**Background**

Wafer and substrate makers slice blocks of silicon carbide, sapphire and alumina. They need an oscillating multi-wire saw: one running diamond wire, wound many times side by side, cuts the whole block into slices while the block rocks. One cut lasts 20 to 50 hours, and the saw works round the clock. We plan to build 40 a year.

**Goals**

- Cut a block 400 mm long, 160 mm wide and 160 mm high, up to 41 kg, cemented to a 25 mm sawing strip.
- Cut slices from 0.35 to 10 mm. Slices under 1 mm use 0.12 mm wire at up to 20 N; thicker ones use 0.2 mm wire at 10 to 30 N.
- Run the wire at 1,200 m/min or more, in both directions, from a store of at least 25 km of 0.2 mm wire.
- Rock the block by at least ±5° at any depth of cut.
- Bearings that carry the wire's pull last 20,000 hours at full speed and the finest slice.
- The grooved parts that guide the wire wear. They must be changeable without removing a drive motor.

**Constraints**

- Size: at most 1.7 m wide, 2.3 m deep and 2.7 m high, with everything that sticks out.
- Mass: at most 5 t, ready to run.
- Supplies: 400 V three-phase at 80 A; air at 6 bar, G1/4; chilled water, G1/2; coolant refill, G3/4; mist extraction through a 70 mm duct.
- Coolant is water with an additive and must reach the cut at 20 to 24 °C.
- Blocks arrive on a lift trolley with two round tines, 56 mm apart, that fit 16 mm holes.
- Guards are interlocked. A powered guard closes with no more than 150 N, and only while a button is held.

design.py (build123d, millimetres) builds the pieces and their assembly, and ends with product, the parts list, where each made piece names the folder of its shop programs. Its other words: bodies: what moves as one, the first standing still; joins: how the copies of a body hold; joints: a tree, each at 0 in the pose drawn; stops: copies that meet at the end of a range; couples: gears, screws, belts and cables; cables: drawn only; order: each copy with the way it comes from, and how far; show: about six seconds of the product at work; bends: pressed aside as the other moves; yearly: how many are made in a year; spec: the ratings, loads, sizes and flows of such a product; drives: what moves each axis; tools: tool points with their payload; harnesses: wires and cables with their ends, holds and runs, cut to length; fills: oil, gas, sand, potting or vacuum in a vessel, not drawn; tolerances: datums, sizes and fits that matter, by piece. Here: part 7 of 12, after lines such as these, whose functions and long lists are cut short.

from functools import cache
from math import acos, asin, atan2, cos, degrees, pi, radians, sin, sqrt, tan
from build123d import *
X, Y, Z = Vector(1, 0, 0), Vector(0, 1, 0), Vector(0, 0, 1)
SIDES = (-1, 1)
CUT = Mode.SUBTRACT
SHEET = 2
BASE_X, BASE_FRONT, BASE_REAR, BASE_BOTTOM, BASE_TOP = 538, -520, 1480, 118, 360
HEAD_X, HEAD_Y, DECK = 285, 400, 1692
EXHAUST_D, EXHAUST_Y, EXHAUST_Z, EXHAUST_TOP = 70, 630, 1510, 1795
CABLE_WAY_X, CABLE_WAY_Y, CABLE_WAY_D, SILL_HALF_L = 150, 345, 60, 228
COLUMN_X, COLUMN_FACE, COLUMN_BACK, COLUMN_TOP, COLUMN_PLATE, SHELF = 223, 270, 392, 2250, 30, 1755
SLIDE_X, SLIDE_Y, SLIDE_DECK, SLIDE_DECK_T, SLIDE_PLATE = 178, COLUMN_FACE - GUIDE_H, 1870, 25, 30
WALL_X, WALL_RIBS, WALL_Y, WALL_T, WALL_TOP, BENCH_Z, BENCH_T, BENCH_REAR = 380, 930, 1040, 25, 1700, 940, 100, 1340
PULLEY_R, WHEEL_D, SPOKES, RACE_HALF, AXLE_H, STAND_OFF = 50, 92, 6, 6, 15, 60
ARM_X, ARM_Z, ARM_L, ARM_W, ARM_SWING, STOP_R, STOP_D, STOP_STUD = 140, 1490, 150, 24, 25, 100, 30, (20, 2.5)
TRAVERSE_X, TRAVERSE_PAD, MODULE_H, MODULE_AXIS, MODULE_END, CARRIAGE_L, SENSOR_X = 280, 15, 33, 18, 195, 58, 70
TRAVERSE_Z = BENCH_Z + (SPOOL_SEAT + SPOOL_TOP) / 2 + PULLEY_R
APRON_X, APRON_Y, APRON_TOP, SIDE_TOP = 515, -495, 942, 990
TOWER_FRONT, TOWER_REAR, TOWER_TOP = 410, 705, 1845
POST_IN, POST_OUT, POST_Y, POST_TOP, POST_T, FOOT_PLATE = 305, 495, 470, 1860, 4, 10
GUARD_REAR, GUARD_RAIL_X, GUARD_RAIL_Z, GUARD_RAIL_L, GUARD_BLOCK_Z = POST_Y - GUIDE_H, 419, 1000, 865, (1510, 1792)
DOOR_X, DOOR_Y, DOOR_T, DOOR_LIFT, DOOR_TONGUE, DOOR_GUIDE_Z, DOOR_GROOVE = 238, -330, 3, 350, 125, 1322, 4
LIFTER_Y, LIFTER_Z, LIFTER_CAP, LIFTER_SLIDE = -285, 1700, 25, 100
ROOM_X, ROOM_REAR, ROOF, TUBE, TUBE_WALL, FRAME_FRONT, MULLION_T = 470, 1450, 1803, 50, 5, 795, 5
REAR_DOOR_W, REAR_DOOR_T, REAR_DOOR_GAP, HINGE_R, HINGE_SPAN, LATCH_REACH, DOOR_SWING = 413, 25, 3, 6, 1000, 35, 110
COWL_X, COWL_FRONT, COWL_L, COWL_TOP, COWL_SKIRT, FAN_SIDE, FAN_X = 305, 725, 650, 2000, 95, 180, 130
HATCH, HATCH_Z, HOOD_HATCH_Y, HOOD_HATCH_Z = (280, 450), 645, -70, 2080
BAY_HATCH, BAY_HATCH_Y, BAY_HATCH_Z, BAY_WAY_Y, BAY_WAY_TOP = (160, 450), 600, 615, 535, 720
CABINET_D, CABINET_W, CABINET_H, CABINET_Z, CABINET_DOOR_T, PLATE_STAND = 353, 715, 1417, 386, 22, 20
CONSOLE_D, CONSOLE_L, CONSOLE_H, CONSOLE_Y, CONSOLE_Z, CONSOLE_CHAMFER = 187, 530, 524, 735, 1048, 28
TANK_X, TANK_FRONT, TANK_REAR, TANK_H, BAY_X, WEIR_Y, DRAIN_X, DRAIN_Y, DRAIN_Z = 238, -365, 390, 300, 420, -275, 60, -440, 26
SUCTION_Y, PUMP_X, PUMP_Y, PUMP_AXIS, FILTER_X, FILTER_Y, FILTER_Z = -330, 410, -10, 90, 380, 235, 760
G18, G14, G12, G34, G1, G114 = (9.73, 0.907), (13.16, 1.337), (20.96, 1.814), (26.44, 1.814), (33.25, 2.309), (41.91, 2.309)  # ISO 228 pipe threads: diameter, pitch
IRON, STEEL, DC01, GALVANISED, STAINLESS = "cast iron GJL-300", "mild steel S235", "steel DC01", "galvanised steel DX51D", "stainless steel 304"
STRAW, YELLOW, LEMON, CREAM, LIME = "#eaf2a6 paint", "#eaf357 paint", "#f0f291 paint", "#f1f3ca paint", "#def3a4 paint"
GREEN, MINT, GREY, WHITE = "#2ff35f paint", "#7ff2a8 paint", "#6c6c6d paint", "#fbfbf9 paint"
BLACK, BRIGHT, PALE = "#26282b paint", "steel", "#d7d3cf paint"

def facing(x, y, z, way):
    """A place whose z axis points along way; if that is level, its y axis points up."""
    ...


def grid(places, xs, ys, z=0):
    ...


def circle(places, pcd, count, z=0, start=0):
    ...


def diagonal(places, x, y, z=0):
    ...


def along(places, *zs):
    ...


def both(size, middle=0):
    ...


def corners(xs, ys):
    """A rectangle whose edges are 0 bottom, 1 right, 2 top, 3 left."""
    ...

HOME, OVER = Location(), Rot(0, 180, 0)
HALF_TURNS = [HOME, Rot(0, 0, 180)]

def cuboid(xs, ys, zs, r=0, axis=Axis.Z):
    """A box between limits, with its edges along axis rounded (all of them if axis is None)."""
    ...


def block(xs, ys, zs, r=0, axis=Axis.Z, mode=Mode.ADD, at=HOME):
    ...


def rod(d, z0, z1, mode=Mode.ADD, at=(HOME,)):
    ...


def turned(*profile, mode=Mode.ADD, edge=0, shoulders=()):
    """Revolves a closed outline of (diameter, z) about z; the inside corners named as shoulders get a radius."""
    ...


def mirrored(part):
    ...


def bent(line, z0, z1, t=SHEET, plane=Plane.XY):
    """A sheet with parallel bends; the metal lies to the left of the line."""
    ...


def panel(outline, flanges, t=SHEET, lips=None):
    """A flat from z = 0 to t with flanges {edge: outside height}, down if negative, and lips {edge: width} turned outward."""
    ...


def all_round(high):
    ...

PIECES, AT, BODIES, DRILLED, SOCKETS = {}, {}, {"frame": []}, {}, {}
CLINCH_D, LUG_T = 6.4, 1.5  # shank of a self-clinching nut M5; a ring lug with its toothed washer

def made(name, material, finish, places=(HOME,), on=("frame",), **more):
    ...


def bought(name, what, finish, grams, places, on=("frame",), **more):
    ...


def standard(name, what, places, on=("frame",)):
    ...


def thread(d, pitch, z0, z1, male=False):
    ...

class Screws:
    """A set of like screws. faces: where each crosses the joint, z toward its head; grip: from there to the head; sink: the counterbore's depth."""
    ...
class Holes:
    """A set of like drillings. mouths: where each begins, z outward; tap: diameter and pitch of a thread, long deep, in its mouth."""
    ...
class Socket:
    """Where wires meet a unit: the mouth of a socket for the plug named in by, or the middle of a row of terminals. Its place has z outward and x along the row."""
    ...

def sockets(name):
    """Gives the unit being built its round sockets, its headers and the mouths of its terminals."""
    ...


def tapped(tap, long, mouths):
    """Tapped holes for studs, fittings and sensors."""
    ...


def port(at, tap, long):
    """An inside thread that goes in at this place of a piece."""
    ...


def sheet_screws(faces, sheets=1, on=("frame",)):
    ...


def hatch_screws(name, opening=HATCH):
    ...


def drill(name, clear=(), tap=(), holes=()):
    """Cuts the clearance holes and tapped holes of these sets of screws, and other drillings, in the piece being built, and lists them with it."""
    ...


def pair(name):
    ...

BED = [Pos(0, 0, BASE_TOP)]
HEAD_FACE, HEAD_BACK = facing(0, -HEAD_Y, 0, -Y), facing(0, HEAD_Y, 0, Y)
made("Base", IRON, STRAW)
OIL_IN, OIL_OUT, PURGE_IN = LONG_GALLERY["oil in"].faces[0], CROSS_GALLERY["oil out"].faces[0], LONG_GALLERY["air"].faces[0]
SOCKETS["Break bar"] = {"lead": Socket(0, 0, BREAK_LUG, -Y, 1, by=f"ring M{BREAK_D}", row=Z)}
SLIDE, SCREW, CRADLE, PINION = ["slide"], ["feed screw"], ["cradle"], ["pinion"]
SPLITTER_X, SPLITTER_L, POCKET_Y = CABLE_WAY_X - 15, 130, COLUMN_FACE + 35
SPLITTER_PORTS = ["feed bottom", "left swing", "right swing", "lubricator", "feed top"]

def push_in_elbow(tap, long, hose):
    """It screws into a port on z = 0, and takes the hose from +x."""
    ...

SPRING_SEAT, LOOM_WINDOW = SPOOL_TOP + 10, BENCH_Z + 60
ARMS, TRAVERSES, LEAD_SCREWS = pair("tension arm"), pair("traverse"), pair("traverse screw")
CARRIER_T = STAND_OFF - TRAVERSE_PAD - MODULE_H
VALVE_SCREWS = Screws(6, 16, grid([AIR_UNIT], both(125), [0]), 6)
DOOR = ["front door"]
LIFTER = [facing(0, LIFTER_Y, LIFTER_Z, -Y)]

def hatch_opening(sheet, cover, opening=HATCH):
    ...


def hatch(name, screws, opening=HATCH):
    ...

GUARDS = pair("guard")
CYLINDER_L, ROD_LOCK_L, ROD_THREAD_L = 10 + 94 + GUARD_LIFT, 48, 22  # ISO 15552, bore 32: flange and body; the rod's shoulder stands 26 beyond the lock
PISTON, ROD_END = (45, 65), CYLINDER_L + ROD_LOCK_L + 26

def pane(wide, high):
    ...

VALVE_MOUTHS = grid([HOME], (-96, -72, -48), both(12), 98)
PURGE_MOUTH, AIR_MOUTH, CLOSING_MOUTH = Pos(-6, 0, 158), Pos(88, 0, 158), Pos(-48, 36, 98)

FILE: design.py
CYLINDER_PORTS = [facing(22.5, 0, z, X) * Rot(0, 0, turn) for z, turn in ((PISTON[0] - 12, 90), (CYLINDER_L + ROD_LOCK_L / 2, -90))]  # lift, rod lock
TIE_H = 9


def mount(x, y, z, out, way):
    """A tie mount's place: z out of the face, x along the bundle."""
    return Location(Plane((x, y, z), x_dir=way, z_dir=out))


def side_mounts(x, y, z, out, way):
    """A left and a right one, on faces that look outward (out = 1) or inward (-1)."""
    return [mount(s * x, y, z, s * out * X, way) for s in SIDES]


# For the pumps' and sensors' cables
PUMP_RUN, WALL_BACK, MULLION_Y = 700, WALL_Y - 3, ROOM_REAR - REAR_DOOR_T
PUMP_MOUNTS = list(zip([mount(-POST_IN, 660, PUMP_RUN, X, -Y), mount(POST_IN, 660, BAY_WAY_TOP + 25, -X, -Y)],
                       side_mounts(POST_IN, 510, PUMP_RUN, -1, -Y), side_mounts(HEAD_X, 240, PUMP_RUN, 1, -Y)))
BAY_MOUNT = mount(-POST_IN, 675, PUMP_RUN + 50, X, -Y)
LEVEL_MOUNTS, STATION_MOUNT = [mount(-HEAD_X, y, PUMP_RUN, -X, -Y) for y in (10, -220)], mount(HEAD_X, 50, PUMP_RUN, X, -Y)
GUARD_MOUNTS = side_mounts(ROOM_X - SHEET - TUBE, FRAME_FRONT + TUBE / 2, 990, -1, -Y)
RISING_MOUNTS = [mount(POST_IN, 650, z, -X, Z) for z in (930, 1090)] + [mount(POST_IN, 610, 1420, -X, Z - Y)]
POCKET_MOUNT = mount(SPLITTER_X, POCKET_Y, 1765, Y, Z)
CHEEK_MOUNTS = [mount(COLUMN_X, 220, DECK + 125, X, -Y), mount(COLUMN_X, 60, DECK + 235, X, Z), mount(COLUMN_X, 20, DECK + 100, X, -Y)]
DECK_MOUNTS = [mount(s * (COLUMN_X + 5), -200, DECK, Z, -Y) for s in SIDES] + [mount(-135, LIFTER_Y - 10, DECK, Z, X)]
LOOP_MOUNTS = side_mounts(70, -95, SLIDE_DECK + 75, -1, -Z)
WELL_MOUNTS = [mount(70, -40, SLIDE_DECK - 150, -X, Y), mount(70, -20, SLIDE_DECK + 120, -X, Z)]
WALL_MOUNTS = [mount(WALL_T / 2 - WALL_X, WALL_RIBS, 970, -Y, X), mount(-150, WALL_Y - WALL_T, LOOM_WINDOW, -Y, X)] + [mount(0, WALL_BACK, z, Y, Z) for z in (1140, 1400, 1675)]
SKEW_MOUNTS = [mount(s * 125, WALL_BACK, TRAVERSE_Z, Y, Z) for s in SIDES]
CARRIER_MOUNTS = [mount(s * (TRAVERSE_X - SENSOR_X), WALL_Y + STAND_OFF, TRAVERSE_Z, Y, -Z) for s in SIDES]
CELL_MOUNTS = [mount(s * 200, WALL_Y - 15, WALL_TOP, Z, s * X) for s in SIDES]
BENCH_MOUNTS = [mount(-WALL_X, y, BENCH_Z - 20, -X, Y) for y in (1030, 1280)] + [mount(x, BENCH_REAR, BENCH_Z - 20, Y, X) for x in (-260, -120)]
MULLION_MOUNTS = [mount(-14, MULLION_Y - MULLION_T, 1030, -Y, Z)]
CONSOLE_MOUNT = mount(WALL_X, WALL_RIBS + 30, 1060, X, Z)
# All mounts by the piece that they are screwed into; those of the hoses and servo cables come first
TIES = {
    "Left post": [mount(-POST_IN, y, 540, X, -Y) for y in (640, 510)] + [mount(-POST_IN, 650, z, X, Z) for z in (880, 1180, 1480)]
    + [mount(-POST_IN, 600, 1440, X, Z - 2 * Y), *PUMP_MOUNTS[0][:2], BAY_MOUNT],
    "Right post": [mount(POST_IN, 510, 540, -X, -Y), *PUMP_MOUNTS[1][:2], *RISING_MOUNTS],
    "Feed column": [mount(-COLUMN_X, y, DECK + 100, -X, -Y) for y in (220, 20)] + [mount(-COLUMN_X, 170, DECK + 130, -X, -Y), mount(-COLUMN_X, 60, DECK + 235, -X, Z)]
    + [mount(-CABLE_WAY_X, POCKET_Y, z, Y, Z) for z in (1900, 2120)] + [POCKET_MOUNT, *CHEEK_MOUNTS],
    "Head frame": DECK_MOUNTS + [row[2] for row in PUMP_MOUNTS] + [*LEVEL_MOUNTS, STATION_MOUNT],
    "Feed slide": LOOP_MOUNTS + WELL_MOUNTS,
    "Wire frame": [mount(x, WALL_RIBS, 877, -Y, X - Z) for x in (-220, -60)] + [mount(x, WALL_RIBS, 1392, -Y, X) for x in (-160, 100)]
    + [mount(WALL_T / 2 - WALL_X, WALL_RIBS, z, -Y, Z) for z in (1350, 1480)] + [mount(-ARM_X, WALL_RIBS, WALL_TOP - WALL_T / 2, -Y, X)]
    + [*WALL_MOUNTS, *SKEW_MOUNTS, *CELL_MOUNTS, *BENCH_MOUNTS, CONSOLE_MOUNT],
    "Traverse carrier": CARRIER_MOUNTS,
    "Frame post": GUARD_MOUNTS,
    "Mullion": MULLION_MOUNTS,
}
TIE_HOLES = {}


def tie_mounts(name, on=("frame",)):
    TIE_HOLES[name] = tapped((6, 1), 10, TIES[name])
    bought("Tie mount", "cable tie mount, polyamide, with stud M6", "black plastic", 4, TIES[name], on, threads=[thread(6, 1, 0, -8, True)])


for name in TIES:
    tie_mounts(name, {"Feed slide": SLIDE, "Traverse carrier": TRAVERSES}.get(name, ["frame"]))
TIE_HOLES["Feed slide"] = tapped((6, 1), 20, [at * OVER for at in along(TIES["Feed slide"], -20)])  # through the rib

TIE_HOLES["Traverse carrier"] = tapped((6, 1), CARRIER_T, grid(AT["Traverse carrier"], both(SENSOR_X), [0], CARRIER_T))  # for either hand
bought("Flow control", "dual flow control elbow with two opposed one-way throttles, meter-in and meter-out, push-in 6, G1/8", "nickel", 35,
       [at * CYLINDER_PORTS[0] for at in AT["Guard cylinder"]], threads=[thread(*G18, 0, -6, True)])
bought("Lock elbow", "push-in elbow 6, G1/8", "nickel", 15, [at * CYLINDER_PORTS[1] for at in AT["Guard cylinder"]], threads=[thread(*G18, 0, -6, True)])
bought("Purge elbow", "push-in elbow 6, G1/4", "nickel", 20, [PURGE_IN * Rot(0, 0, -135)], threads=[thread(*G14, 0, -9, True)])
PIECES["Guard cylinder"]["threads"] = [port(at, G18, 8) for at in CYLINDER_PORTS]


@cache
def make_air_unit():
    with BuildPart() as p:
        block(both(135), both(30), (0, 6), 4)
        block((-112, 112), both(26), (6, 36))
        for x in (-96, -72, -48):
            block(both(10, x), both(24), (36, 90), 2)
        rod(42, 36, 150, at=grid([HOME], (PURGE_MOUTH.position.X, AIR_MOUTH.position.X), [0]))
        rod(42, 36, 125, at=[Pos(41, 0, 0)])  # balance regulator
        block(both(10), (-16, 12), (-62, -8), 2, at=CLOSING_MOUTH)  # regulator on the door valve's second outlet
        rod(13, -8, 0, at=[*VALVE_MOUTHS, PURGE_MOUTH, AIR_MOUTH, CLOSING_MOUTH])
        sockets("Air unit")
        drill("Air unit", [VALVE_SCREWS])
    return p.part


@cache
def make_tie_mount():
    with BuildPart() as p:
        rod(6, -8, 0)
        block(both(9), both(7), (0, TIE_H), 2)
        block(both(3), both(7), (TIE_H - 5, TIE_H - 2), mode=CUT)
    return p.part


@cache
def make_flow_control():
    """One needle sets the guard's lift and the other its descent, each to 200 mm/s; both are turned from above."""
    needles = [facing(0, 0, z, X) for z in (24, 33)]
    with BuildPart() as p:
        add(push_in_elbow(G18, 6, 6))
        block(both(7), both(6), (19, 38), 2)
        rod(5, 0, 18, at=needles)
        rod(8, 18, 24, at=needles)
    return p.part


@cache
def make_lock_elbow():
    return push_in_elbow(G18, 6, 6)


@cache
def make_purge_elbow():
    return push_in_elbow(G14, 9, 6)


# ---------------------------------------------------------------- Apron, side panels and the rear room

SIDE_PANELS = [facing(s * APRON_X, 0, 0, -s * X) for s in SIDES]
SILL_Y, SILL_HALF, SILL_W, SILL_H, SILL_Z = (APRON_Y + TOWER_FRONT) / 2, (TOWER_FRONT - APRON_Y) / 2 - 1, 38, 60, 975
FRAME_X, FRAME_TOP = ROOM_X - SHEET - TUBE / 2, ROOF - SHEET
FRAME_YS = (FRAME_FRONT + TUBE / 2, ROOM_REAR - TUBE / 2)
DOORWAY_Z, DOORWAY_HALF, DOORWAY_X = (BASE_TOP + FOOT_PLATE + FRAME_TOP) / 2, (FRAME_TOP - BASE_TOP - FOOT_PLATE) / 2 - TUBE, FRAME_X - TUBE / 2
REAR_DOORS, REAR_LATCHES = pair("rear door"), pair("rear latch")
REAR_WINDOW, REAR_WINDOW_AT = (240, 620), (10, 240)
CABLE_TRAY, CABLE_TRAY_W, CABLE_TRAY_H, RUNGS = Pos(0, FRAME_FRONT + TUBE, 785), 70, 25, (-250, -85, 85, 250)


def outside(x, ys, zs):
    """Places on two upright faces at -x and +x that look outward."""
    return [facing(s * x, y, z, s * X) for s in SIDES for y in ys for z in zs]


made("Apron", DC01, STRAW, [facing(0, APRON_Y, BASE_TOP, Y)])
made("Left side panel", DC01, STRAW, SIDE_PANELS[:1])
made("Right side panel", DC01, STRAW, SIDE_PANELS[1:])
made("Filter hatch", "PC", "clear", [facing(APRON_X, FILTER_Y, HATCH_Z, X)])  # the gauge is read through it, and the cartridge changed behind it
made("Bay hatch", "PC", "clear", [facing(APRON_X, BAY_HATCH_Y, BAY_HATCH_Z, X)])  # for the air unit's regulators, and the coolant cooler with its unions
made("Sill rail", "aluminium 6063-T6", WHITE, outside(APRON_X - SHEET, [SILL_Y], [SILL_Z]))
made("Frame post", STEEL, GREY, grid(BED, both(FRAME_X), FRAME_YS[:1], FOOT_PLATE)[:1] + [Pos(FRAME_X, FRAME_YS[0], BASE_TOP + FOOT_PLATE) * HALF_TURNS[1]])
made("Left door post", STEEL, STRAW, grid(BED, [-FRAME_X], FRAME_YS[1:], FOOT_PLATE))
made("Right door post", STEEL, STRAW, grid(BED, [FRAME_X], FRAME_YS[1:], FOOT_PLATE))
made("Frame foot", STEEL, STRAW, [Pos(s * FRAME_X, y, BASE_TOP) for s in SIDES for y in FRAME_YS])
made("Frame side rail", STEEL, STRAW, [facing(s * FRAME_X, sum(FRAME_YS) / 2, FRAME_TOP - TUBE / 2, Y) for s in SIDES])
made("Frame cross rail", STEEL, STRAW, [facing(0, y, z, X) for y, z in ((FRAME_YS[0], FRAME_TOP - TUBE / 2), (FRAME_YS[1], FRAME_TOP - TUBE / 2), (FRAME_YS[1], BASE_TOP + FOOT_PLATE + TUBE / 2))])
made("Mullion", STEEL, STRAW, [facing(0, MULLION_Y, DOORWAY_Z, Y)])
made("Cable tray", GALVANISED, "zinc steel", [CABLE_TRAY])
made("Left room panel", DC01, STRAW, [facing(SHEET - ROOM_X, 0, 0, -X)])
made("Right room panel", DC01, STRAW, [facing(ROOM_X - SHEET, 0, 0, X)])
made("Motor bay lid", DC01, WHITE, [facing(0, HEAD_Y, DECK, X)])
made("Roof", DC01, STRAW, [Pos(0, 0, FRAME_TOP)])
bought("Roof fan", "axial fan 180 x 65, 24 V 20 W, with a finger guard on each face", "black plastic", 900, grid([HOME], both(FAN_X), [COWL_FRONT + COWL_L / 2 - 80], ROOF))
made("Fan cowl", DC01, LEMON, [facing(0, COWL_FRONT + COWL_L / 2, COWL_TOP, -Z)])
made("Left rear door", DC01, STRAW, [facing(REAR_DOOR_GAP + REAR_DOOR_W / 2 - DOORWAY_X, ROOM_REAR, DOORWAY_Z, -Y)], REAR_DOORS[:1])
made("Right rear door", DC01, STRAW, [facing(DOORWAY_X - REAR_DOOR_GAP - REAR_DOOR_W / 2, ROOM_REAR, DOORWAY_Z, -Y)], REAR_DOORS[1:])
made("Rear window", "PC", "clear", [AT[f"{hand} rear door"][0] * Pos(s * REAR_WINDOW_AT[0], REAR_WINDOW_AT[1], SHEET) for hand, s in zip(("Left", "Right"), SIDES)], REAR_DOORS)
HINGES = [facing(s * (DOORWAY_X - REAR_DOOR_GAP / 2), ROOM_REAR, z, Y) * turn for s, turn in zip(SIDES, HALF_TURNS) for z in both(HINGE_SPAN / 2, DOORWAY_Z)]
bought("Hinge fixed leaf", "screw-on hinge 60 x 60 with stop at 110 degrees", "black plastic", 60, HINGES, material="zinc")
bought("Hinge door leaf", "screw-on hinge 60 x 60 with stop at 110 degrees", "black plastic", 50, HINGES, REAR_DOORS, material="zinc")
SIDE_SCREWS = Screws(6, 12, grid(BED, both(APRON_X - 18), (110, 375, 640)) + [Pos(s * (APRON_X - 18), y, BASE_TOP) for s, y in zip(SIDES, (-455, -345))], SHEET)
APRON_SCREWS = sheet_screws(outside(APRON_X - SHEET, [APRON_Y + 15], (430, 890))).clinched()
HATCH_SCREWS = hatch_screws("Filter hatch")
BAY_HATCH_SCREWS = hatch_screws("Bay hatch", BAY_HATCH)
SILL_SCREWS = sheet_screws(grid(AT["Sill rail"], both(300), [0]))
FRAME_SCREWS = Screws(12, 30, grid(AT["Frame foot"], [0], [-TUBE + 2]), FOOT_PLATE)
ROOM_SCREWS = sheet_screws(outside(ROOM_X - SHEET, FRAME_YS, (420, 960, 1630)))
SEAM_SCREWS = sheet_screws([facing(s * (ROOM_X + 20), TOWER_REAR, z, Y) for s in SIDES for z in (480, 980, 1740)]).clinched()
LID_SCREWS = sheet_screws(grid([HEAD_BACK], both(220), [DECK - 20]))
ROOF_SCREWS = sheet_screws(grid([HOME], both(FRAME_X), both(220, sum(FRAME_YS) / 2), FRAME_TOP))
FAN_SCREWS = Screws(5, 12, diagonal(AT["Roof fan"], 76, 76), 6, button=True).clinched()
COWL_FRONT_SCREWS = sheet_screws(grid([HOME], both(200), [COWL_FRONT - 11], FRAME_TOP), 2).clinched()
COWL_REAR_SCREWS = sheet_screws(grid([HOME], both(200), [COWL_FRONT + COWL_L + 11], ROOF)).clinched()
HINGE_SCREWS = Screws(5, 12, grid(HINGES, [20], both(18)), 5, button=True)
HINGE_DOOR_SCREWS = Screws(5, 12, grid(HINGES, [-20], both(18)), 5, on=REAR_DOORS, button=True).clinched()
CABLE_TRAY_SCREWS = sheet_screws(grid([CABLE_TRAY * facing(0, 0, 0, Y)], both(FRAME_X), [CABLE_TRAY_H + 15]))
SOCKETS["Roof fan"] = {"lead": Socket(0, 25, -8, -Z, 2, by="Mini-Fit")}


@cache
def make_apron():
    with BuildPart() as p:
        panel(corners(both(APRON_X - SHEET), (0, APRON_TOP - BASE_TOP)), {**all_round(25), 2: 62})
        drill("Apron", holes=[APRON_SCREWS.seats])
    return p.part


@cache
def side_panel():
    outline = [(APRON_Y, BASE_TOP), (TOWER_REAR, BASE_TOP), (TOWER_REAR, TOWER_TOP), (TOWER_FRONT, TOWER_TOP), (TOWER_FRONT, SIDE_TOP), (APRON_Y, SIDE_TOP)]
    with BuildPart() as p:
        panel(outline, {0: 28, 1: APRON_X - ROOM_X, 2: 16, 3: 20})
        block((APRON_Y, APRON_Y + 26), (BASE_TOP, BASE_TOP + 2.5 * SHEET), (0, 28), mode=CUT)  # clears the apron's foot
    return p.part


@cache
def make_left_side_panel():
    with BuildPart() as p:
        add(side_panel())
        drill("Left side panel", [SIDE_SCREWS, APRON_SCREWS, SILL_SCREWS], holes=[SEAM_SCREWS.seats])
    return p.part


@cache
def make_right_side_panel():
    with BuildPart() as p:
        add(mirrored(side_panel()))
        drill("Right side panel", [SIDE_SCREWS, APRON_SCREWS, SILL_SCREWS, STATION_SCREWS], holes=[SEAM_SCREWS.seats, HATCH_SCREWS.seats, BAY_HATCH_SCREWS.seats])
        hatch_opening("Right side panel", "Filter hatch")
        hatch_opening("Right side panel", "Bay hatch", BAY_HATCH)
        station_opening("Right side panel", 0)
        add(SIDE_PANELS[1].inverse() * cuboid(both(40, APRON_X), (DRAIN_Y - 26, DRAIN_Y + 60), (0, BASE_TOP + 130), 15, Axis.X), mode=CUT)  # for hand and hose at the drain cock
        add(SIDE_PANELS[1].inverse() * cuboid(both(40, APRON_X), (APRON_Y, DRAIN_Y), (0, BASE_TOP + 2.5 * SHEET)), mode=CUT)
        rod(30.5, -SHEET, 0, CUT, [SIDE_PANELS[1].inverse() * AT["Fill port"][0]])
    return p.part


@cache
def make_filter_hatch():
    return hatch("Filter hatch", HATCH_SCREWS)


@cache
def make_bay_hatch():
    return hatch("Bay hatch", BAY_HATCH_SCREWS, BAY_HATCH)


@cache
def make_sill_rail():
    with BuildPart() as p:
        block(both(SILL_HALF), both(SILL_H / 2), (-SILL_W, 0), 4, Axis.X)
        drill("Sill rail", tap=[SILL_SCREWS])
    return p.part


def square_tube(name, z0, z1, tap=(), clear=(), holes=()):
    with BuildPart() as p:
        block(both(TUBE / 2), both(TUBE / 2), (z0, z1), 6)
        block(both(TUBE / 2 - TUBE_WALL), both(TUBE / 2 - TUBE_WALL), (z0, z1), 6 - TUBE_WALL, mode=CUT)
        if tap:
            drill(name, clear, tap, holes)
    return p.part


def frame_post(name, *holes):
    return square_tube(name, 0, FRAME_TOP - BASE_TOP - FOOT_PLATE, [ROOM_SCREWS, HINGE_SCREWS], [CABINET_SCREWS], [CABINET_KEY_HOLES, *holes])


@cache
def make_frame_post():
    either_hand = [AT["Frame post"][0] * at.inverse() * face for at in AT["Frame post"] for face in CABLE_TRAY_SCREWS.faces]
    return frame_post("Frame post", tapped((5, 0.8), TUBE_WALL, either_hand), TIE_HOLES["Frame post"])


@cache
def make_left_door_post():
    return frame_post("Left door post")


@cache
def make_right_door_post():
    return frame_post("Right door post")


@cache
def make_frame_foot():
    with BuildPart() as p:
        block(both(TUBE / 2), (-TUBE - 18, TUBE / 2), (0, FOOT_PLATE), 4)
        drill("Frame foot", [FRAME_SCREWS])
    return p.part


@cache
def make_frame_side_rail():
    return square_tube("Frame side rail", *both((FRAME_YS[1] - FRAME_YS[0] - TUBE) / 2), [ROOF_SCREWS])


@cache
def make_frame_cross_rail():
    return square_tube("Frame cross rail", *both(DOORWAY_X))


@cache
def make_mullion():
    with BuildPart() as p:
        block(both(40), both(DOORWAY_HALF), (-MULLION_T, 0))
        for at in AT["Guard lock"]:
            block(both(13), both(5), (-MULLION_T, 0), 3, mode=CUT, at=AT["Mullion"][0].inverse() * at)
        drill("Mullion", tap=[LOCK_SCREWS], holes=[TIE_HOLES["Mullion"]])
    return p.part


@cache
def make_cable_tray():
    """It hangs on the frame's front posts by two ears; the cables are tied to the rungs between its slots."""
    ear = CABLE_TRAY_H + 27
    with BuildPart() as p:
        bent([(0, ear), (0, 0), (CABLE_TRAY_W, 0), (CABLE_TRAY_W, CABLE_TRAY_H)], *both(FRAME_X + 15), plane=Plane.YZ)
        block(both(FRAME_X - 20), (0, SHEET), (CABLE_TRAY_H, 2 * ear), 5, Axis.Y, CUT)
        with BuildSketch():
            with Locations(*[(x + aside, CABLE_TRAY_W / 2) for x in RUNGS for aside in both(7)]):
                SlotOverall(CABLE_TRAY_W - 22, 8, rotation=90)
        extrude(amount=SHEET, mode=CUT)
        drill("Cable tray", [CABLE_TRAY_SCREWS])
    return p.part


@cache
def make_clinch_nut():
    with BuildPart() as p:
        turned((5, -0.9), (CLINCH_D, -0.9), (CLINCH_D, 0), (8.7, 0), (8.7, 2), (5, 2))
    return p.part


@cache
def room_panel():
    with BuildPart() as p:
        panel(corners((TOWER_REAR, ROOM_REAR), (BASE_TOP, FRAME_TOP)), {3: 40})
        drill("Right room panel", [ROOM_SCREWS, SEAM_SCREWS])
    return p.part


@cache
def make_left_room_panel():
    with BuildPart() as p:
        add(mirrored(room_panel()))
        entry_windows("Left room panel")
        drill("Left room panel", [CABINET_SCREWS, *ENTRY_FRAME_SCREWS])
    return p.part


@cache
def make_right_room_panel():
    back = AT["Right room panel"][0].inverse()
    with BuildPart() as p:
        add(room_panel())
        rod(24.5, -SHEET, 0, CUT, [back * at for at in AT["Water port"]])
        rod(16.5, -SHEET, 0, CUT, [back * at for at in AT["Air port"]])
        block(both(150, CONSOLE_Y + CONSOLE_L / 2), both(180, CONSOLE_Z + CONSOLE_H / 2), (0, SHEET), 20, mode=CUT)  # way into the console
        drill("Right room panel", [CONSOLE_SCREWS])
    return p.part


@cache
def make_motor_bay_lid():
    back, top = TOWER_REAR - HEAD_Y - 10, FRAME_TOP - DECK
    with BuildPart() as p:
        bent([(back + 35, top), (back, top), (back, 0), (0, 0), (0, -32)], *both(POST_IN - 1))
        rod(EXHAUST_D + 4, -2 * SHEET, 2 * SHEET, CUT, [facing(EXHAUST_Y - HEAD_Y, 0, 0, Y)])
        drill("Motor bay lid", [LID_SCREWS], holes=[COWL_FRONT_SCREWS.seats])
    return p.part


@cache
def make_roof():
    with BuildPart() as p:
        block(both(ROOM_X), (TOWER_REAR, ROOM_REAR), (0, SHEET), 2)
        rod(FAN_SIDE - 12, -SHEET, 0, CUT, [AT["Roof"][0].inverse() * at for at in AT["Roof fan"]])
        drill("Roof", [ROOF_SCREWS, COWL_FRONT_SCREWS], holes=[FAN_SCREWS.seats, COWL_REAR_SCREWS.seats])
    return p.part


@cache
def make_roof_fan():
    with BuildPart() as p:
        block(both(FAN_SIDE / 2), both(FAN_SIDE / 2), (0, FAN_SCREWS.grip), 10)
        rod(FAN_SIDE - 4, 0, 65)
        Hole(FAN_SIDE / 2 - 6)
        rod(70, 0, 60)
        for z, smallest in ((0, 86), (62, 6)):  # finger guards, toward the wire room and under the open cowl
            for d in range(smallest, FAN_SIDE - 20, 20):
                turned(*corners((d, d + 4), (z, z + 2)))
            for turn in (45, 135):
                block(both(FAN_SIDE / 2 - 4), both(2), (z, z + 3), at=Rot(0, 0, turn))
        for at in circle([HOME], 0, 7, 32):
            block((30, FAN_SIDE / 2 - 5), both(24), both(1), at=at * Rot(50, 0, 0))
        sockets("Roof fan")
        drill("Roof fan", [FAN_SCREWS])
    return p.part


@cache
def make_fan_cowl():
    high = COWL_TOP - ROOF
    with BuildPart() as p:
        panel(corners(both(COWL_X), both(COWL_L / 2)), {0: high, 1: COWL_SKIRT, 2: high, 3: COWL_SKIRT}, lips={0: 19, 2: 19})
        drill("Fan cowl", [COWL_FRONT_SCREWS, COWL_REAR_SCREWS])
    return p.part


def rear_door(name, k):
    back = AT[name][0].inverse()
    with BuildPart() as p:
        panel(corners(both(REAR_DOOR_W / 2), both(DOORWAY_HALF - REAR_DOOR_GAP)), all_round(REAR_DOOR_T))
        block(*(both(size / 2) for size in REAR_WINDOW), (-SHEET, 0), 15, mode=CUT, at=back * AT["Rear window"][k])
        rod(22.5, -SHEET, 0, CUT, [back * LATCHES[k]])
        with BuildSketch():  # the roof fans draw their air through these
            with Locations((0, -470)), GridLocations(16, 140, 18, 2):
                SlotOverall(120, 6, rotation=90)
        extrude(amount=SHEET, mode=CUT)
        drill(name, [TONGUE_SCREWS], holes=[HINGE_DOOR_SCREWS.seats])
    return p.part


@cache
def make_left_rear_door():
    return rear_door("Left rear door", 0)


@cache
def make_right_rear_door():
    return rear_door("Right rear door", 1)


@cache
def make_rear_window():
    return pane(*REAR_WINDOW)


KNUCKLE = facing(0, 0, HINGE_R, Y)


@cache
def make_hinge_fixed_leaf():
    with BuildPart() as p:
        block((0, 30), both(30), (0, HINGE_SCREWS.grip))
        rod(2 * HINGE_R - 0.4, -30, 30, at=[KNUCKLE])
        for y in SIDES:  # the door's leaf comes to lie on these lugs
            block((-12, 0), (y * 25, y * 30), (HINGE_SCREWS.grip - HINGE_R, 4), at=Pos(0, 0, HINGE_R) * Rot(0, DOOR_SWING, 0))
        block(both(HINGE_R + 2), both(12.1), (0, 20), mode=CUT)
        rod(6, -30, 30, at=[KNUCKLE])
        drill("Hinge fixed leaf", [HINGE_SCREWS])
    return p.part


@cache
def make_hinge_door_leaf():
    with BuildPart() as p:
        block((-30, -HINGE_R - 0.5), both(30), (0, HINGE_SCREWS.grip))
        block((-10, 0), both(12), (0, HINGE_SCREWS.grip))
        rod(2 * HINGE_R - 0.4, -12, 12, at=[KNUCKLE])
        rod(6.1, -12, 12, CUT, [KNUCKLE])
        drill("Hinge door leaf", [HINGE_DOOR_SCREWS])
    return p.part


# ---------------------------------------------------------------- Cabinet: x runs toward the machine's front, y up, z from the back wall to the door

CABINET = facing(-ROOM_X, BASE_REAR - CABINET_W / 2, CABINET_Z, -X)
CABINET_DOOR = ["cabinet door"]
CABINET_X, REBATE_Z, REBATE_W = CABINET_W / 2, CABINET_D - CABINET_DOOR_T - 8, 42
GASKET_T, GASKET_GAP = 8, 5.5  # soft foam, free and under the shut door
# Three fans deliver 520 m3/h through their mats and two outlets; 2.4 kW of losses at the rated currents then warm the air by 12.5 K
GRILLE, LARGE_GRILLE, MAT_DEPTH, FILTER_FAN_DEPTH, FLOOR_FAN_XS = (252, 223), (320, 292), 22, 79, (-60, 200)  # grilles: side and opening
LEAF_X, LEAF_HALF = (8 - CABINET_X, CABINET_X - 5), CABINET_H / 2 - SHEET - 3
CABINET_PIVOT = (LEAF_X[0] + CABINET_DOOR_T / 2, CABINET_D - CABINET_DOOR_T / 2)
PIVOT_PINS = [CABINET * facing(CABINET_PIVOT[0], y, CABINET_PIVOT[1], way) for y, way in ((0, Y), (CABINET_H, -Y))]
PIVOT_D, PIVOT_L, GEAR_PLATE_T = 10, CABINET_H / 2 - LEAF_HALF, 3
GEAR_PLATE = CABINET * Pos(0, 0, SHEET + PLATE_STAND + GEAR_PLATE_T)
CABINET_END = CABINET * facing(-CABINET_X, 0, 0, -X) * Rot(0, 0, 90)
DIN_ROWS, AXIS_ROW, POWER_ROW, AXIS_MODULE, POWER_MODULE = (170, 365), 604, 1115, (50, 180, 180), (100, 380, 260)
DUCT_ROWS, DUCT_L, DUCT_W, DUCT_H, FINGER_PITCH, DIN_L = (70, 270, 460), 340, 40, 80, 20, 360  # 400 V in the lowest duct, 24 V and signals in the others
MAINS_X, POLE_PITCH, POLE_Z, TIERS, END_DEPTH = -220, 25, 45, (14, 26, 38, 50, 62), 200
BOARD, BOARD_T, BOARD_R, BOARD_HOLES, STANDOFF_D, STANDOFF_L = (80, 100), 1.6, 3, (70, 90), 4.2, 10
ENTRIES, ENTRY_Y, ENTRY_T = {"Cable entry": (1145, 115), "Control entry": (945, 82)}, 896, 18  # height of the middle and half length of each frame
# Servo cables: what they are, and their diameter
ROLLER_CABLE, SPOOL_CABLE, AXIS_CABLE = ("4x6+2x0.5 screened servo cable", 16), ("4x2.5+2x0.75+2x0.5 screened servo cable", 13), ("4x1+2x0.75+2x0.5 screened chain cable", 10.5)
# Their grommets in the entry frame
GROMMETS = {
    "left spool": (-16, -85, SPOOL_CABLE), "right spool": (-16, -60, SPOOL_CABLE), "lower roller": (-16, -20, ROLLER_CABLE), "left roller": (-16, 5, ROLLER_CABLE),
    "right roller": (-16, 35, ROLLER_CABLE), "feed": (-16, 65, AXIS_CABLE), "swing": (-16, 85, AXIS_CABLE), "right traverse": (16, 25, AXIS_CABLE),
    "left traverse": (16, 45, AXIS_CABLE), "left tension": (16, 65, AXIS_CABLE), "right tension": (16, 85, AXIS_CABLE),
}
# The other cables: what they are, their diameter, and for each core its job, its pin at the far end, its colour and its amps; sensors are pinned to IEC 60947-5-2
MAINS_CABLE = ("4x35 cable", 27.5, [("L1", 1, "brown", 72), ("L2", 2, "black", 72), ("L3", 3, "grey", 72), ("PE", 4, "green-yellow", 0)])
PUMP_CABLE = ("4x1.5 cable", 8, [("U", 1, "brown", 1.8), ("V", 2, "black", 1.8), ("W", 3, "grey", 1.8), ("PE", 4, "green-yellow", 0)])
SWITCH_CABLE = ("3x0.25 chain cable", 4.3, [("sensors 24V", 1, "brown", 0.2), ("0V", 3, "blue", 0.2), ("signal", 4, "black", 0.02)])
INTERLOCK_CABLE = ("4x0.25 cable", 4.8, [("24V", 1, "brown", 0.1), ("A", 2, "white", 0.02), ("0V", 3, "blue", 0.1), ("B", 4, "black", 0.02)])
PROBE_CABLE = ("4x0.25 screened cable", 5.3, INTERLOCK_CABLE[2])
BRIDGE_CABLE = (*PROBE_CABLE[:2], [("+10V", 1, "brown", 0.03), ("plus", 2, "white", 0), ("0V", 3, "blue", 0.03), ("minus", 4, "black", 0)])
BAR_CABLE = ("1x0.5 screened cable", 3.7, [("touch", 1, "white", 0.01)])
DRIVE_CABLE = ("4x1 cable", 6.5, [("24V", 1, "brown", 7), ("0V", 2, "blue", 7), ("torque A", 3, "black", 0.3), ("torque B", 4, "grey", 0.3)])
FAN_CABLE = ("2x0.75 cable", 5.6, [("24V", 1, "red", 0.85), ("0V", 2, "blue", 0.85)])
COLOURS = "white brown green yellow grey pink blue red black violet grey-pink red-blue white-green brown-green white-yellow".split()  # DIN 47100
TRUNK_CABLE = ("8x0.25 cable", 6.3, [(job, k + 1, COLOURS[k], 0.3) for k, job in enumerate([*(f"{name} signal" for name in SPLITTER_PORTS), "sensors 24V", "0V"])])
VALVE_JOBS = [f"{what} {job}" for what in ("left guard", "right guard", "door") for job in ("lift", "release")] + ["air on", "0V"]
VALVE_CABLE = ("8x0.25 cable", 6.3, [(job, k + 1, COLOURS[k], 0.15) for k, job in enumerate(VALVE_JOBS)])
STATION_CABLE = ("8x0.25 cable", 6.3, [(job, k + 1, COLOURS[k], 0.02) for k, job in enumerate(f"{job} {channel}" for job in ("pulse", "stop", "enable", "key") for channel in "AB")])
LOCK_CABLE = ("6x0.25 cable", 5.6, [(job, k + 1, COLOURS[k], 0.3) for k, job in enumerate(("24V", "A", "0V", "B", "unlock", "locked"))])
STOP_JOBS, BUTTONS = ["stop A out", "stop A back", "stop B out", "stop B back"], ["start", "hold", "reset"]
BUTTON_JOBS = ["buttons 24V", "0V", *[f"{name} {job}" for name in BUTTONS for job in ("contact", "lamp")], "status lamp"]
PANEL_JOBS = [*STOP_JOBS, *BUTTON_JOBS, "screen 24V", "0V"]
PANEL_CABLE = ("16x0.34 cable", 9, [(job, k + 1, COLOURS[k], 0.7) for k, job in enumerate(PANEL_JOBS)])
ETHERNET, PATCH_CABLE, EARTH_CABLE = ("Cat6 cable", 6, []), ("Cat6 patch cable", 4, []), ("16 mm2", 7.3, [])
# Each loom's grommet in the control entry, and its cables
LOOMS = {
    "Coolant pump": (-16, -48, {"coolant pump": PUMP_CABLE}),
    "Valves": (-16, -24, {"valves": VALVE_CABLE, "left guard": INTERLOCK_CABLE}),
    "Oil pump": (-16, 0, {"oil pump": PUMP_CABLE}),
    "Bay": (-16, 24, {"level": PROBE_CABLE, "flow": PROBE_CABLE, "oil flow": SWITCH_CABLE, **dict.fromkeys(pair("bar"), BAR_CABLE)}),
    "Console": (-16, 48, {"panel": PANEL_CABLE, "screen": ETHERNET}),
    "Hood": (16, -48, {"splitter": TRUNK_CABLE, "right guard": INTERLOCK_CABLE, "front door": INTERLOCK_CABLE, "side station": STATION_CABLE}),
    "Rear doors": (16, 0, dict.fromkeys(REAR_DOORS, LOCK_CABLE)),
    "Wire room": (16, 24, {**dict.fromkeys(pair("cell"), BRIDGE_CABLE), **dict.fromkeys(pair("skew"), SWITCH_CABLE), **dict.fromkeys(pair("fan"), FAN_CABLE)}),
    "Machine earth": (16, 48, {"earth": EARTH_CABLE}),
}
LATCHES = [facing(s * (40 + LATCH_REACH - 12), ROOM_REAR, DOORWAY_Z, Y) * turn for s, turn in zip(SIDES, reversed(HALF_TURNS))]
LATCHES += [CABINET * Pos(CABINET_X - SHEET - REBATE_W - LATCH_REACH + 12, CABINET_H / 2, CABINET_D)]
LATCH_ON, LATCH_BODIES, LATCH_GRIP = REAR_DOORS + CABINET_DOOR, REAR_LATCHES + ["cabinet latch"], 30
QUARTER_TURN = "quarter-turn latch with square socket, M22, grip 30"

made("Cabinet shell", DC01, STRAW, [CABINET])
made("Cabinet floor", DC01, STRAW, [CABINET])
made("Cabinet end plate", DC01, STRAW, grid([CABINET], [0], [CABINET_H - SHEET]))
made("Cabinet rebate", DC01, STRAW, [CABINET * Pos(0, CABINET_H / 2, REBATE_Z)])
made("Cabinet gasket", "foam", "black rubber", along(AT["Cabinet rebate"], SHEET))
made("Cabinet door", DC01, STRAW, [CABINET * Pos(0, CABINET_H / 2, CABINET_D) * Rot(180, 0, 0)], CABINET_DOOR)
made("Door stiffener", DC01, STRAW, along(AT["Cabinet gasket"], GASKET_GAP), CABINET_DOOR)
bought("Door pivot", "hinge screw M8 with shoulder 10, flat head and locking patch", "zinc steel", 9, PIVOT_PINS, CABINET_DOOR, threads=[thread(8, 1.25, PIVOT_L, PIVOT_L + 10, True)])
bought("Pivot nut", "hexagon weld nut DIN 929 M8", BRIGHT, 5, along(PIVOT_PINS, PIVOT_L + SHEET), CABINET_DOOR, material=STEEL, threads=[thread(8, 1.25, 0, 6.5)])
bought("Pivot washer", "thrust washer 10 x 18 x 3, nylon", "white plastic", 1, along(PIVOT_PINS[:1], SHEET))
bought("Latch housing", QUARTER_TURN, STRAW, 40, LATCHES, LATCH_ON, material="zinc", threads=[thread(22, 1.5, -SHEET, -16, True)])
bought("Latch spindle", QUARTER_TURN, STRAW, 20, LATCHES, LATCH_BODIES, material="zinc")
bought("Latch nut", "lock nut M22 x 1.5", "zinc steel", 10, [at * OVER for at in along(LATCHES, -SHEET)], LATCH_ON, threads=[thread(22, 1.5, 0, 5)])
bought("Latch cam", "latch cam 35 with square hole 8", "zinc steel", 20, along(LATCHES, -LATCH_GRIP), LATCH_BODIES)
bought("Door interlock", "coded safety switch 24 V, two channels, M8 socket", "#c0281e plastic", 45,
       [facing(s * (GUARD_RAIL_X + 30), POST_Y, GUARD_RAIL_Z - 20, -Y) for s in SIDES] + grid(LIFTER, [36], [70]))
bought("Interlock tag", "coded actuator for a safety switch, passive, bonded on against tampering", "#c0281e plastic", 15,
       [facing(at.position.X, y, at.position.Z, Y) for at, y in zip(AT["Door interlock"], (GUARD_REAR, GUARD_REAR, DOOR_Y + DOOR_T / 2))], GUARDS + DOOR)
LOCK_X, LOCK_Z, LOCK_L, LOCK_H = 20, 1380, 135, 40
bought("Guard lock", "safety switch with guard locking 1300 N, locked by spring, released by solenoid 24 V, two channels, M12 socket", "#c0281e plastic", 360,
       [facing(x, MULLION_Y - MULLION_T, LOCK_Z, -Y) for x in both(LOCK_X)])
bought("Lock tongue", "actuator tongue for a guard lock, stainless", STAINLESS, 90, [facing(x, ROOM_REAR - SHEET, LOCK_Z, -Y) for x in both(LOCK_X)], REAR_DOORS, material=STAINLESS)
bought("Stop station", "control station 24 V, IP 65: emergency stop, three-position enabling button and set-up key, two channels each, M12 socket", "#c0281e plastic", 380,
       [facing(APRON_X, -40, 850, X), *grid([CABINET_END], [150], [780])])  # by the loading door and the right guard, and by the rear doors
made("Plate bar", STEEL, STRAW, grid([CABINET], both(268), [CABINET_H / 2], SHEET))
made("Gear plate", GALVANISED, "zinc steel", [GEAR_PLATE])
# What is screwed to the plate: what it is, finish, grams, places across and up, and width, height and depth
PLATE_GEAR = {
    "Supply module": ("regenerative supply module 400 V 36 kW with brake chopper", "dark grey plastic", 10500, [MAINS_X], [POWER_ROW], (150, *POWER_MODULE[1:])),
    "Roller drive": ("servo drive 600 V DC 30 A with safe torque off", "dark grey plastic", 7900, (-85, 20, 125), [POWER_ROW], POWER_MODULE),
    "Spool drive": ("double servo drive 600 V DC 2 x 18 A with safe torque off", "dark grey plastic", 7700, [230], [POWER_ROW], POWER_MODULE),
    "Axis drive": ("servo drive 600 V DC 5 A with safe torque off", "dark grey plastic", 1700, range(-90, 171, 52), [AXIS_ROW], AXIS_MODULE),
    "Main breaker": ("circuit breaker 3-pole 400 V 80 A with tap-off terminals", "white plastic", 1100, [MAINS_X], [150], (75, 130, 80)),
    "Safety contactor": ("contactor 3-pole 400 V 80 A with mirror contact, coil 24 V", "grey plastic", 1600, [MAINS_X], (325, 495), (75, 120, 130)),
    "Mains filter": ("mains filter and line reactor in one case, 400 V 80 A, finger-safe terminals", "aluminium", 16000, [MAINS_X], [730], (90, 210, 260)),
    "Braking resistor": ("braking resistor 25 ohm, 40 kJ, aluminium housed", "aluminium", 1100, [0], [810], (160, 80, 30)),
    "Drive breaker": ("circuit breaker 2-pole 800 V DC 16 A", "white plastic", 350, [-148], [665], (45, 90, 80)),
    "Earth bar": ("earth bar, brass, ten screw clamps to 35 mm2", "brass", 620, [-290], [440], (20, 200, 22)),
    "Buffer module": ("capacitor buffer module 24 V 20 A, 2.5 kJ", "aluminium", 1000, [230], [DIN_ROWS[0]], (95, 110, 125)),
}
# What clips on the rails: the same, with the rail's number for the place up
SWITCHGEAR = {
    "Auxiliary breaker": ("circuit breaker 3-pole 400 V 10 A, rail clip", "white plastic", 330, [-140], 0, (54, 90, 72)),
    "Pump starter": ("motor starter 400 V 2.5 A, coil 24 V, rail clip", "grey plastic", 450, (-80, -40), 0, (36, 100, 110)),
    "Control supply": ("power supply 400 V to 24 V 20 A, rail clip", "aluminium", 900, [40], 0, (70, 110, 125)),
    "Fuse module": ("electronic fuse 24 V, eight channels set to 1 to 10 A, rail clip", "grey plastic", 200, [120], 0, (60, 90, 100)),
    "Safety relay": ("configurable safety relay 24 V, 36 inputs, 16 outputs, safe field bus, rail clip", "yellow plastic", 520, [-112], 1, (78, 100, 115)),
    "Controller": ("motion controller 24 V with field bus and 40 inputs and outputs, rail clip", "dark grey plastic", 1200, [0], 1, (144, 100, 105)),
    "Terminal strip": ("terminal blocks, 15 ways, each with its rail clip", "grey plastic", 70, [100], 1, (54, 56, 48)),
}
for name, (what, finish, grams, xs, ys, _) in PLATE_GEAR.items():
    bought(name, what, finish, grams, grid([GEAR_PLATE], xs, ys))
bought("DIN rail", f"top-hat rail EN 60715 35 x 7.5, {DIN_L} long", "zinc steel", 120, grid([GEAR_PLATE], [0], DIN_ROWS))
for name, (what, finish, grams, xs, row, _) in SWITCHGEAR.items():
    bought(name, what, finish, grams, grid([AT["DIN rail"][row]], xs, [0]))
bought("Wiring duct", f"slotted wiring duct {DUCT_W} x {DUCT_H}, PVC, {DUCT_L} long", "grey plastic", 110, grid([GEAR_PLATE], [0], DUCT_ROWS))
bought("Duct lid", f"snap-on lid for wiring duct {DUCT_W}, PVC, {DUCT_L} long", "grey plastic", 40, along(AT["Wiring duct"], DUCT_H))
made("Sensor board", "FR4", "green plastic", grid([GEAR_PLATE], [232], [DIN_ROWS[1] - 10], STANDOFF_L - GEAR_PLATE_T))
BOARD_SCREWS = Screws(3, 6, grid(AT["Sensor board"], *(both(size / 2) for size in BOARD_HOLES)), BOARD_T, button=True)
standard("Board standoff", f"STANDOFF M3x{STANDOFF_L}", along(BOARD_SCREWS.faces, -STANDOFF_L))
BOARD_PLUGS = {"supply": ("J1", -20, -42), "outputs": ("J2", 14, -42), "left cell": ("J3", -17, 42), "right cell": ("J4", 17, 42), "bars": ("J5", 31, 27)}
TIES["Gear plate"] = [GEAR_PLATE * mount(x, y, 0, Z, way) for x, y, way in ((-295, 170, -Y), (-187, DUCT_ROWS[0] - 6, X), (295, 145, Y), (295, 400, Y))]
tie_mounts("Gear plate")
ISOLATOR = "main isolator 3-pole 400 V 100 A with lockable handle, panel mounting"
bought("Isolator", ISOLATOR, "yellow plastic", 420, grid([CABINET_END], [END_DEPTH], [420]))
bought("Isolator handle", ISOLATOR, "#c0281e plastic", 30, AT["Isolator"], ["isolator"])
bought("Mains gland", "cable gland M40 x 1.5 for 19 to 28, with strain relief", "nickel", 160, grid([CABINET_END], [END_DEPTH], [620]), threads=[thread(40, 1.5, 0, -10, True)])
bought("Gland nut", "lock nut M40 x 1.5", "nickel", 25, [at * OVER for at in along(AT["Mains gland"], -SHEET)], threads=[thread(40, 1.5, 0, 5)])
bought("Cabinet fan", f"slim filter fan {GRILLE[0]}, 24 V 24 W, 260 m3/h, snap-in", "light grey plastic", 1500,
       grid([CABINET_END], [END_DEPTH], [150]) + [CABINET * facing(x, 0, END_DEPTH, -Y) for x in FLOOR_FAN_XS])
bought("Cabinet vent", f"outlet filter {LARGE_GRILLE[0]}, snap-in", "light grey plastic", 700, grid([CABINET_END], [174], [1240]))
bought("Lower vent", f"outlet filter {GRILLE[0]}, snap-in", "light grey plastic", 450, grid([CABINET_END], [174], [950]))
EARTH_STUDS = [CABINET_END * Pos(x, y, -SHEET) * OVER for x, y in ((110, 330), (280, 810))] + [CABINET * Pos(-250, 880, CABINET_D - SHEET) * OVER]
EARTH_STUDS_ON, STUD_FLANGE = ["frame", "frame", *CABINET_DOOR], 4
bought("Earth stud", "weld stud M6 x 16 with contact flange, coppered steel", "copper", 8, EARTH_STUDS, EARTH_STUDS_ON, material=STEEL, threads=[thread(6, 1, STUD_FLANGE, 16, True)])
standard("Earth nut", "ISO4032 M6", along(EARTH_STUDS, STUD_FLANGE + LUG_T), EARTH_STUDS_ON)
for name, (z, half) in ENTRIES.items():
    bought(name, f"split cable entry frame {2 * half}, IP 54, with slit grommets, strain relief and brass inserts", "black plastic", 2 * half, [facing(SHEET - ROOM_X, ENTRY_Y, z, X)])
ENTRY_FRAME_SCREWS = [sheet_screws(grid([AT[name][0] * OVER], both(20), both(half - 9))).into(name) for name, (_, half) in ENTRIES.items()]
CABINET_SCREWS = Screws(10, 20, [facing(-ROOM_X - SHEET, y, z, X) for y in FRAME_YS for z in (480, 1100, 1690)], TUBE_WALL + 2 * SHEET)
CABINET_KEY_HOLES = Holes(18, TUBE_WALL, along(CABINET_SCREWS.faces, TUBE + 2 * SHEET))  # the heads pass one wall of the post, and bear on the other
standard("Cabinet nut", "ISO4032 M10", [at * OVER * Rot(0, 0, 30) for at in CABINET_SCREWS.faces])
GEAR_PLATE_SCREWS = Screws(8, 16, grid(AT["Plate bar"], [0], (-635, 150, 635), PLATE_STAND), GEAR_PLATE_T)

DRIVE_SCREWS = Screws(5, 10, [face for name, gear in PLATE_GEAR.items() for face in grid(AT[name], [0], both(gear[-1][1] / 2 + 10))], 4, button=True)
DIN_SCREWS = Screws(5, 10, grid(AT["DIN rail"], both(DIN_L / 2 - 7), [0]), 1, button=True)
DUCT_SCREWS = sheet_screws(grid(AT["Wiring duct"], both(DUCT_L / 2 - 40), [0]))
ISOLATOR_SCREWS = sheet_screws(diagonal(AT["Isolator"], 30, 30, -SHEET)).into("Isolator")
CAM_SCREWS = Screws(6, 12, [at * OVER for at in along(LATCHES, -LATCH_GRIP - 3.5)], 0.5, on=LATCH_BODIES).into("Latch spindle")
INTERLOCK_SCREWS = Screws(4, 16, grid(AT["Door interlock"], [0], both(20)), 12, 4)
INTERLOCK_HOLES = Holes(9, MULLION_T, AT["Door interlock"])
LOCK_SCREWS = Screws(5, 40, grid(AT["Guard lock"], [0], (-30, 20 - LOCK_L)), LOCK_H - 5, 5)
TONGUE_SCREWS = sheet_screws(grid([at * OVER for at in AT["Lock tongue"]], [0], both(14)), on=REAR_DOORS).into("Lock tongue")
STATION_SCREWS = sheet_screws(grid(AT["Stop station"], both(77), [0], -SHEET)).into("Stop station")


def terminals(name, top={}, bottom={}, **others):
    """Lists a unit's terminals and sockets. Those on top and underneath are given by their place across and in depth, their pins, and their pitch or their plug."""
    half = {**PLATE_GEAR, **SWITCHGEAR}[name][-1][1] / 2
    SOCKETS[name] = others
    for side, rows in zip(SIDES, (bottom, top)):
        for job, (x, z, pins, kind) in rows.items():
            SOCKETS[name][job] = Socket(x, side * (half + 2), z, side * Y, pins, by=kind) if isinstance(kind, str) else Socket(x, side * half, z, side * Y, pins, kind)


def tiers(x, *jobs):
    """Small terminals one in front of the other; each job is a name with its pins, or the name of a cable from the machine."""
    cables = {name: len(cable[2]) for _, _, loom in LOOMS.values() for name, cable in loom.items()}
    rows = [(z, *(job if isinstance(job, tuple) else (job, cables[job]))) for z, job in zip(TIERS, jobs) if job]
    return {job: (x, z, pins, 4.5 if pins < 5 else 2.5) for z, job, pins in rows}


POLES, TAPS, CONTROL_PLUG, BUS_PLUG = (0, POLE_Z, 3, POLE_PITCH), (0, 20, 3, 10), (4, "pluggable 5.08"), (8, "RJ45")
terminals("Main breaker", {"load": POLES, "tap": TAPS}, {"line": POLES})
terminals("Safety contactor", {"load": POLES}, {"line": POLES}, coil=Socket(37.5, -46, TIERS[2], X, 4))
terminals("Mains filter", {"load": POLES, "load earth": (0, 80, 1, 15)}, {"line": POLES}, earth=Socket(-45, -60, 60, -X, 1, 15))
terminals("Supply module", {"control on": (50, 120, *CONTROL_PLUG), "bus on": (50, 70, *BUS_PLUG)},
          {"line": POLES, "earth": (0, 80, 1, 15), "resistor": (60, 15, 2, 10), "link tap": (60, POLE_Z, 2, 10), "control in": (55, 135, *CONTROL_PLUG), "bus in": (55, 100, *BUS_PLUG)},
          link_on=Socket(50, POWER_MODULE[1] / 2, 200, Y, 3, 30, row=Z))
for name in ("Roller drive", "Spool drive"):
    terminals(name, {"control in": (-25, 120, *CONTROL_PLUG), "control on": (25, 120, *CONTROL_PLUG), "bus in": (-25, 70, *BUS_PLUG), "bus on": (25, 70, *BUS_PLUG)},
              **{f"link_{way}": Socket(x, POWER_MODULE[1] / 2, 200, Y, 3, 30, row=Z) for way, x in (("in", -25), ("on", 25))})
terminals("Axis drive", {"link in": (0, 25, 3, 10), "link on": (0, 55, 3, 10)}, {"control in": (0, 105, *CONTROL_PLUG), "control on": (0, 135, *CONTROL_PLUG)},
          **{f"bus {way}": Socket(0, y, AXIS_MODULE[2] + 2, Z, 8, by="RJ45") for way, y in (("in", -45), ("on", -65))})
terminals("Drive breaker", {"line": (0, POLE_Z, 2, 18)}, {"load": (0, 25, 2, 18)})
terminals("Buffer module", {"input": (-25, TIERS[1], 2, 8), "output": (-25, TIERS[4], 2, 8)})
terminals("Braking resistor", lead=Socket(-80, 0, 15, -X, 2, 10, row=Y))
terminals("Earth bar", clamps=Socket(0, 0, 22, Z, 10, 19, row=-Y))
terminals("Auxiliary breaker", {"line": (0, 20, 3, 18)}, {"load": (0, TIERS[1], 3, 18)})
terminals("Pump starter", tiers(0, None, None, None, ("coil", 3)), {"earth": (0, TIERS[0], 1, 7), "line in": (0, TIERS[1], 3, 7), "line on": (0, TIERS[2], 3, 7), "motor": (0, TIERS[4], 4, 7)})
terminals("Control supply", {"output": (0, TIERS[4], 2, 8)}, {"earth": (0, TIERS[0], 2, 7), "line in": (0, TIERS[2], 3, 7)})
terminals("Fuse module", {**tiers(-20, None, None, ("safety", 2), ("controller", 2)), "input": (-20, TIERS[4], 2, 8), **tiers(0, None, None, None, None, ("fan", 2)),
                          **tiers(20, None, ("console", 2), None, ("board", 2), ("drives", 2))}, {f"fan {n}": (x, TIERS[4], 2, 4.5) for n, x in zip((2, 3), both(20))})
terminals("Safety relay", {**tiers(-28, None, None, ("contactor 2", 4)), **tiers(-8, "right guard", "front door", *REAR_DOORS, "left guard"), **tiers(12, "valves", None, "side station")},
          {**tiers(-28, None, None, ("contactor 1", 4)), **tiers(-8, ("state", 2), ("stop", 4), ("supply", 2), None, ("torque off", 2)),
           **tiers(12, None, None, None, ("starter 2", 3)), **tiers(32, None, None, None, ("starter 1", 3))},
          bus=Socket(20, 0, 117, Z, 8, by="RJ45"), station=Socket(-25, 0, 115, Z, 8, 2.5))
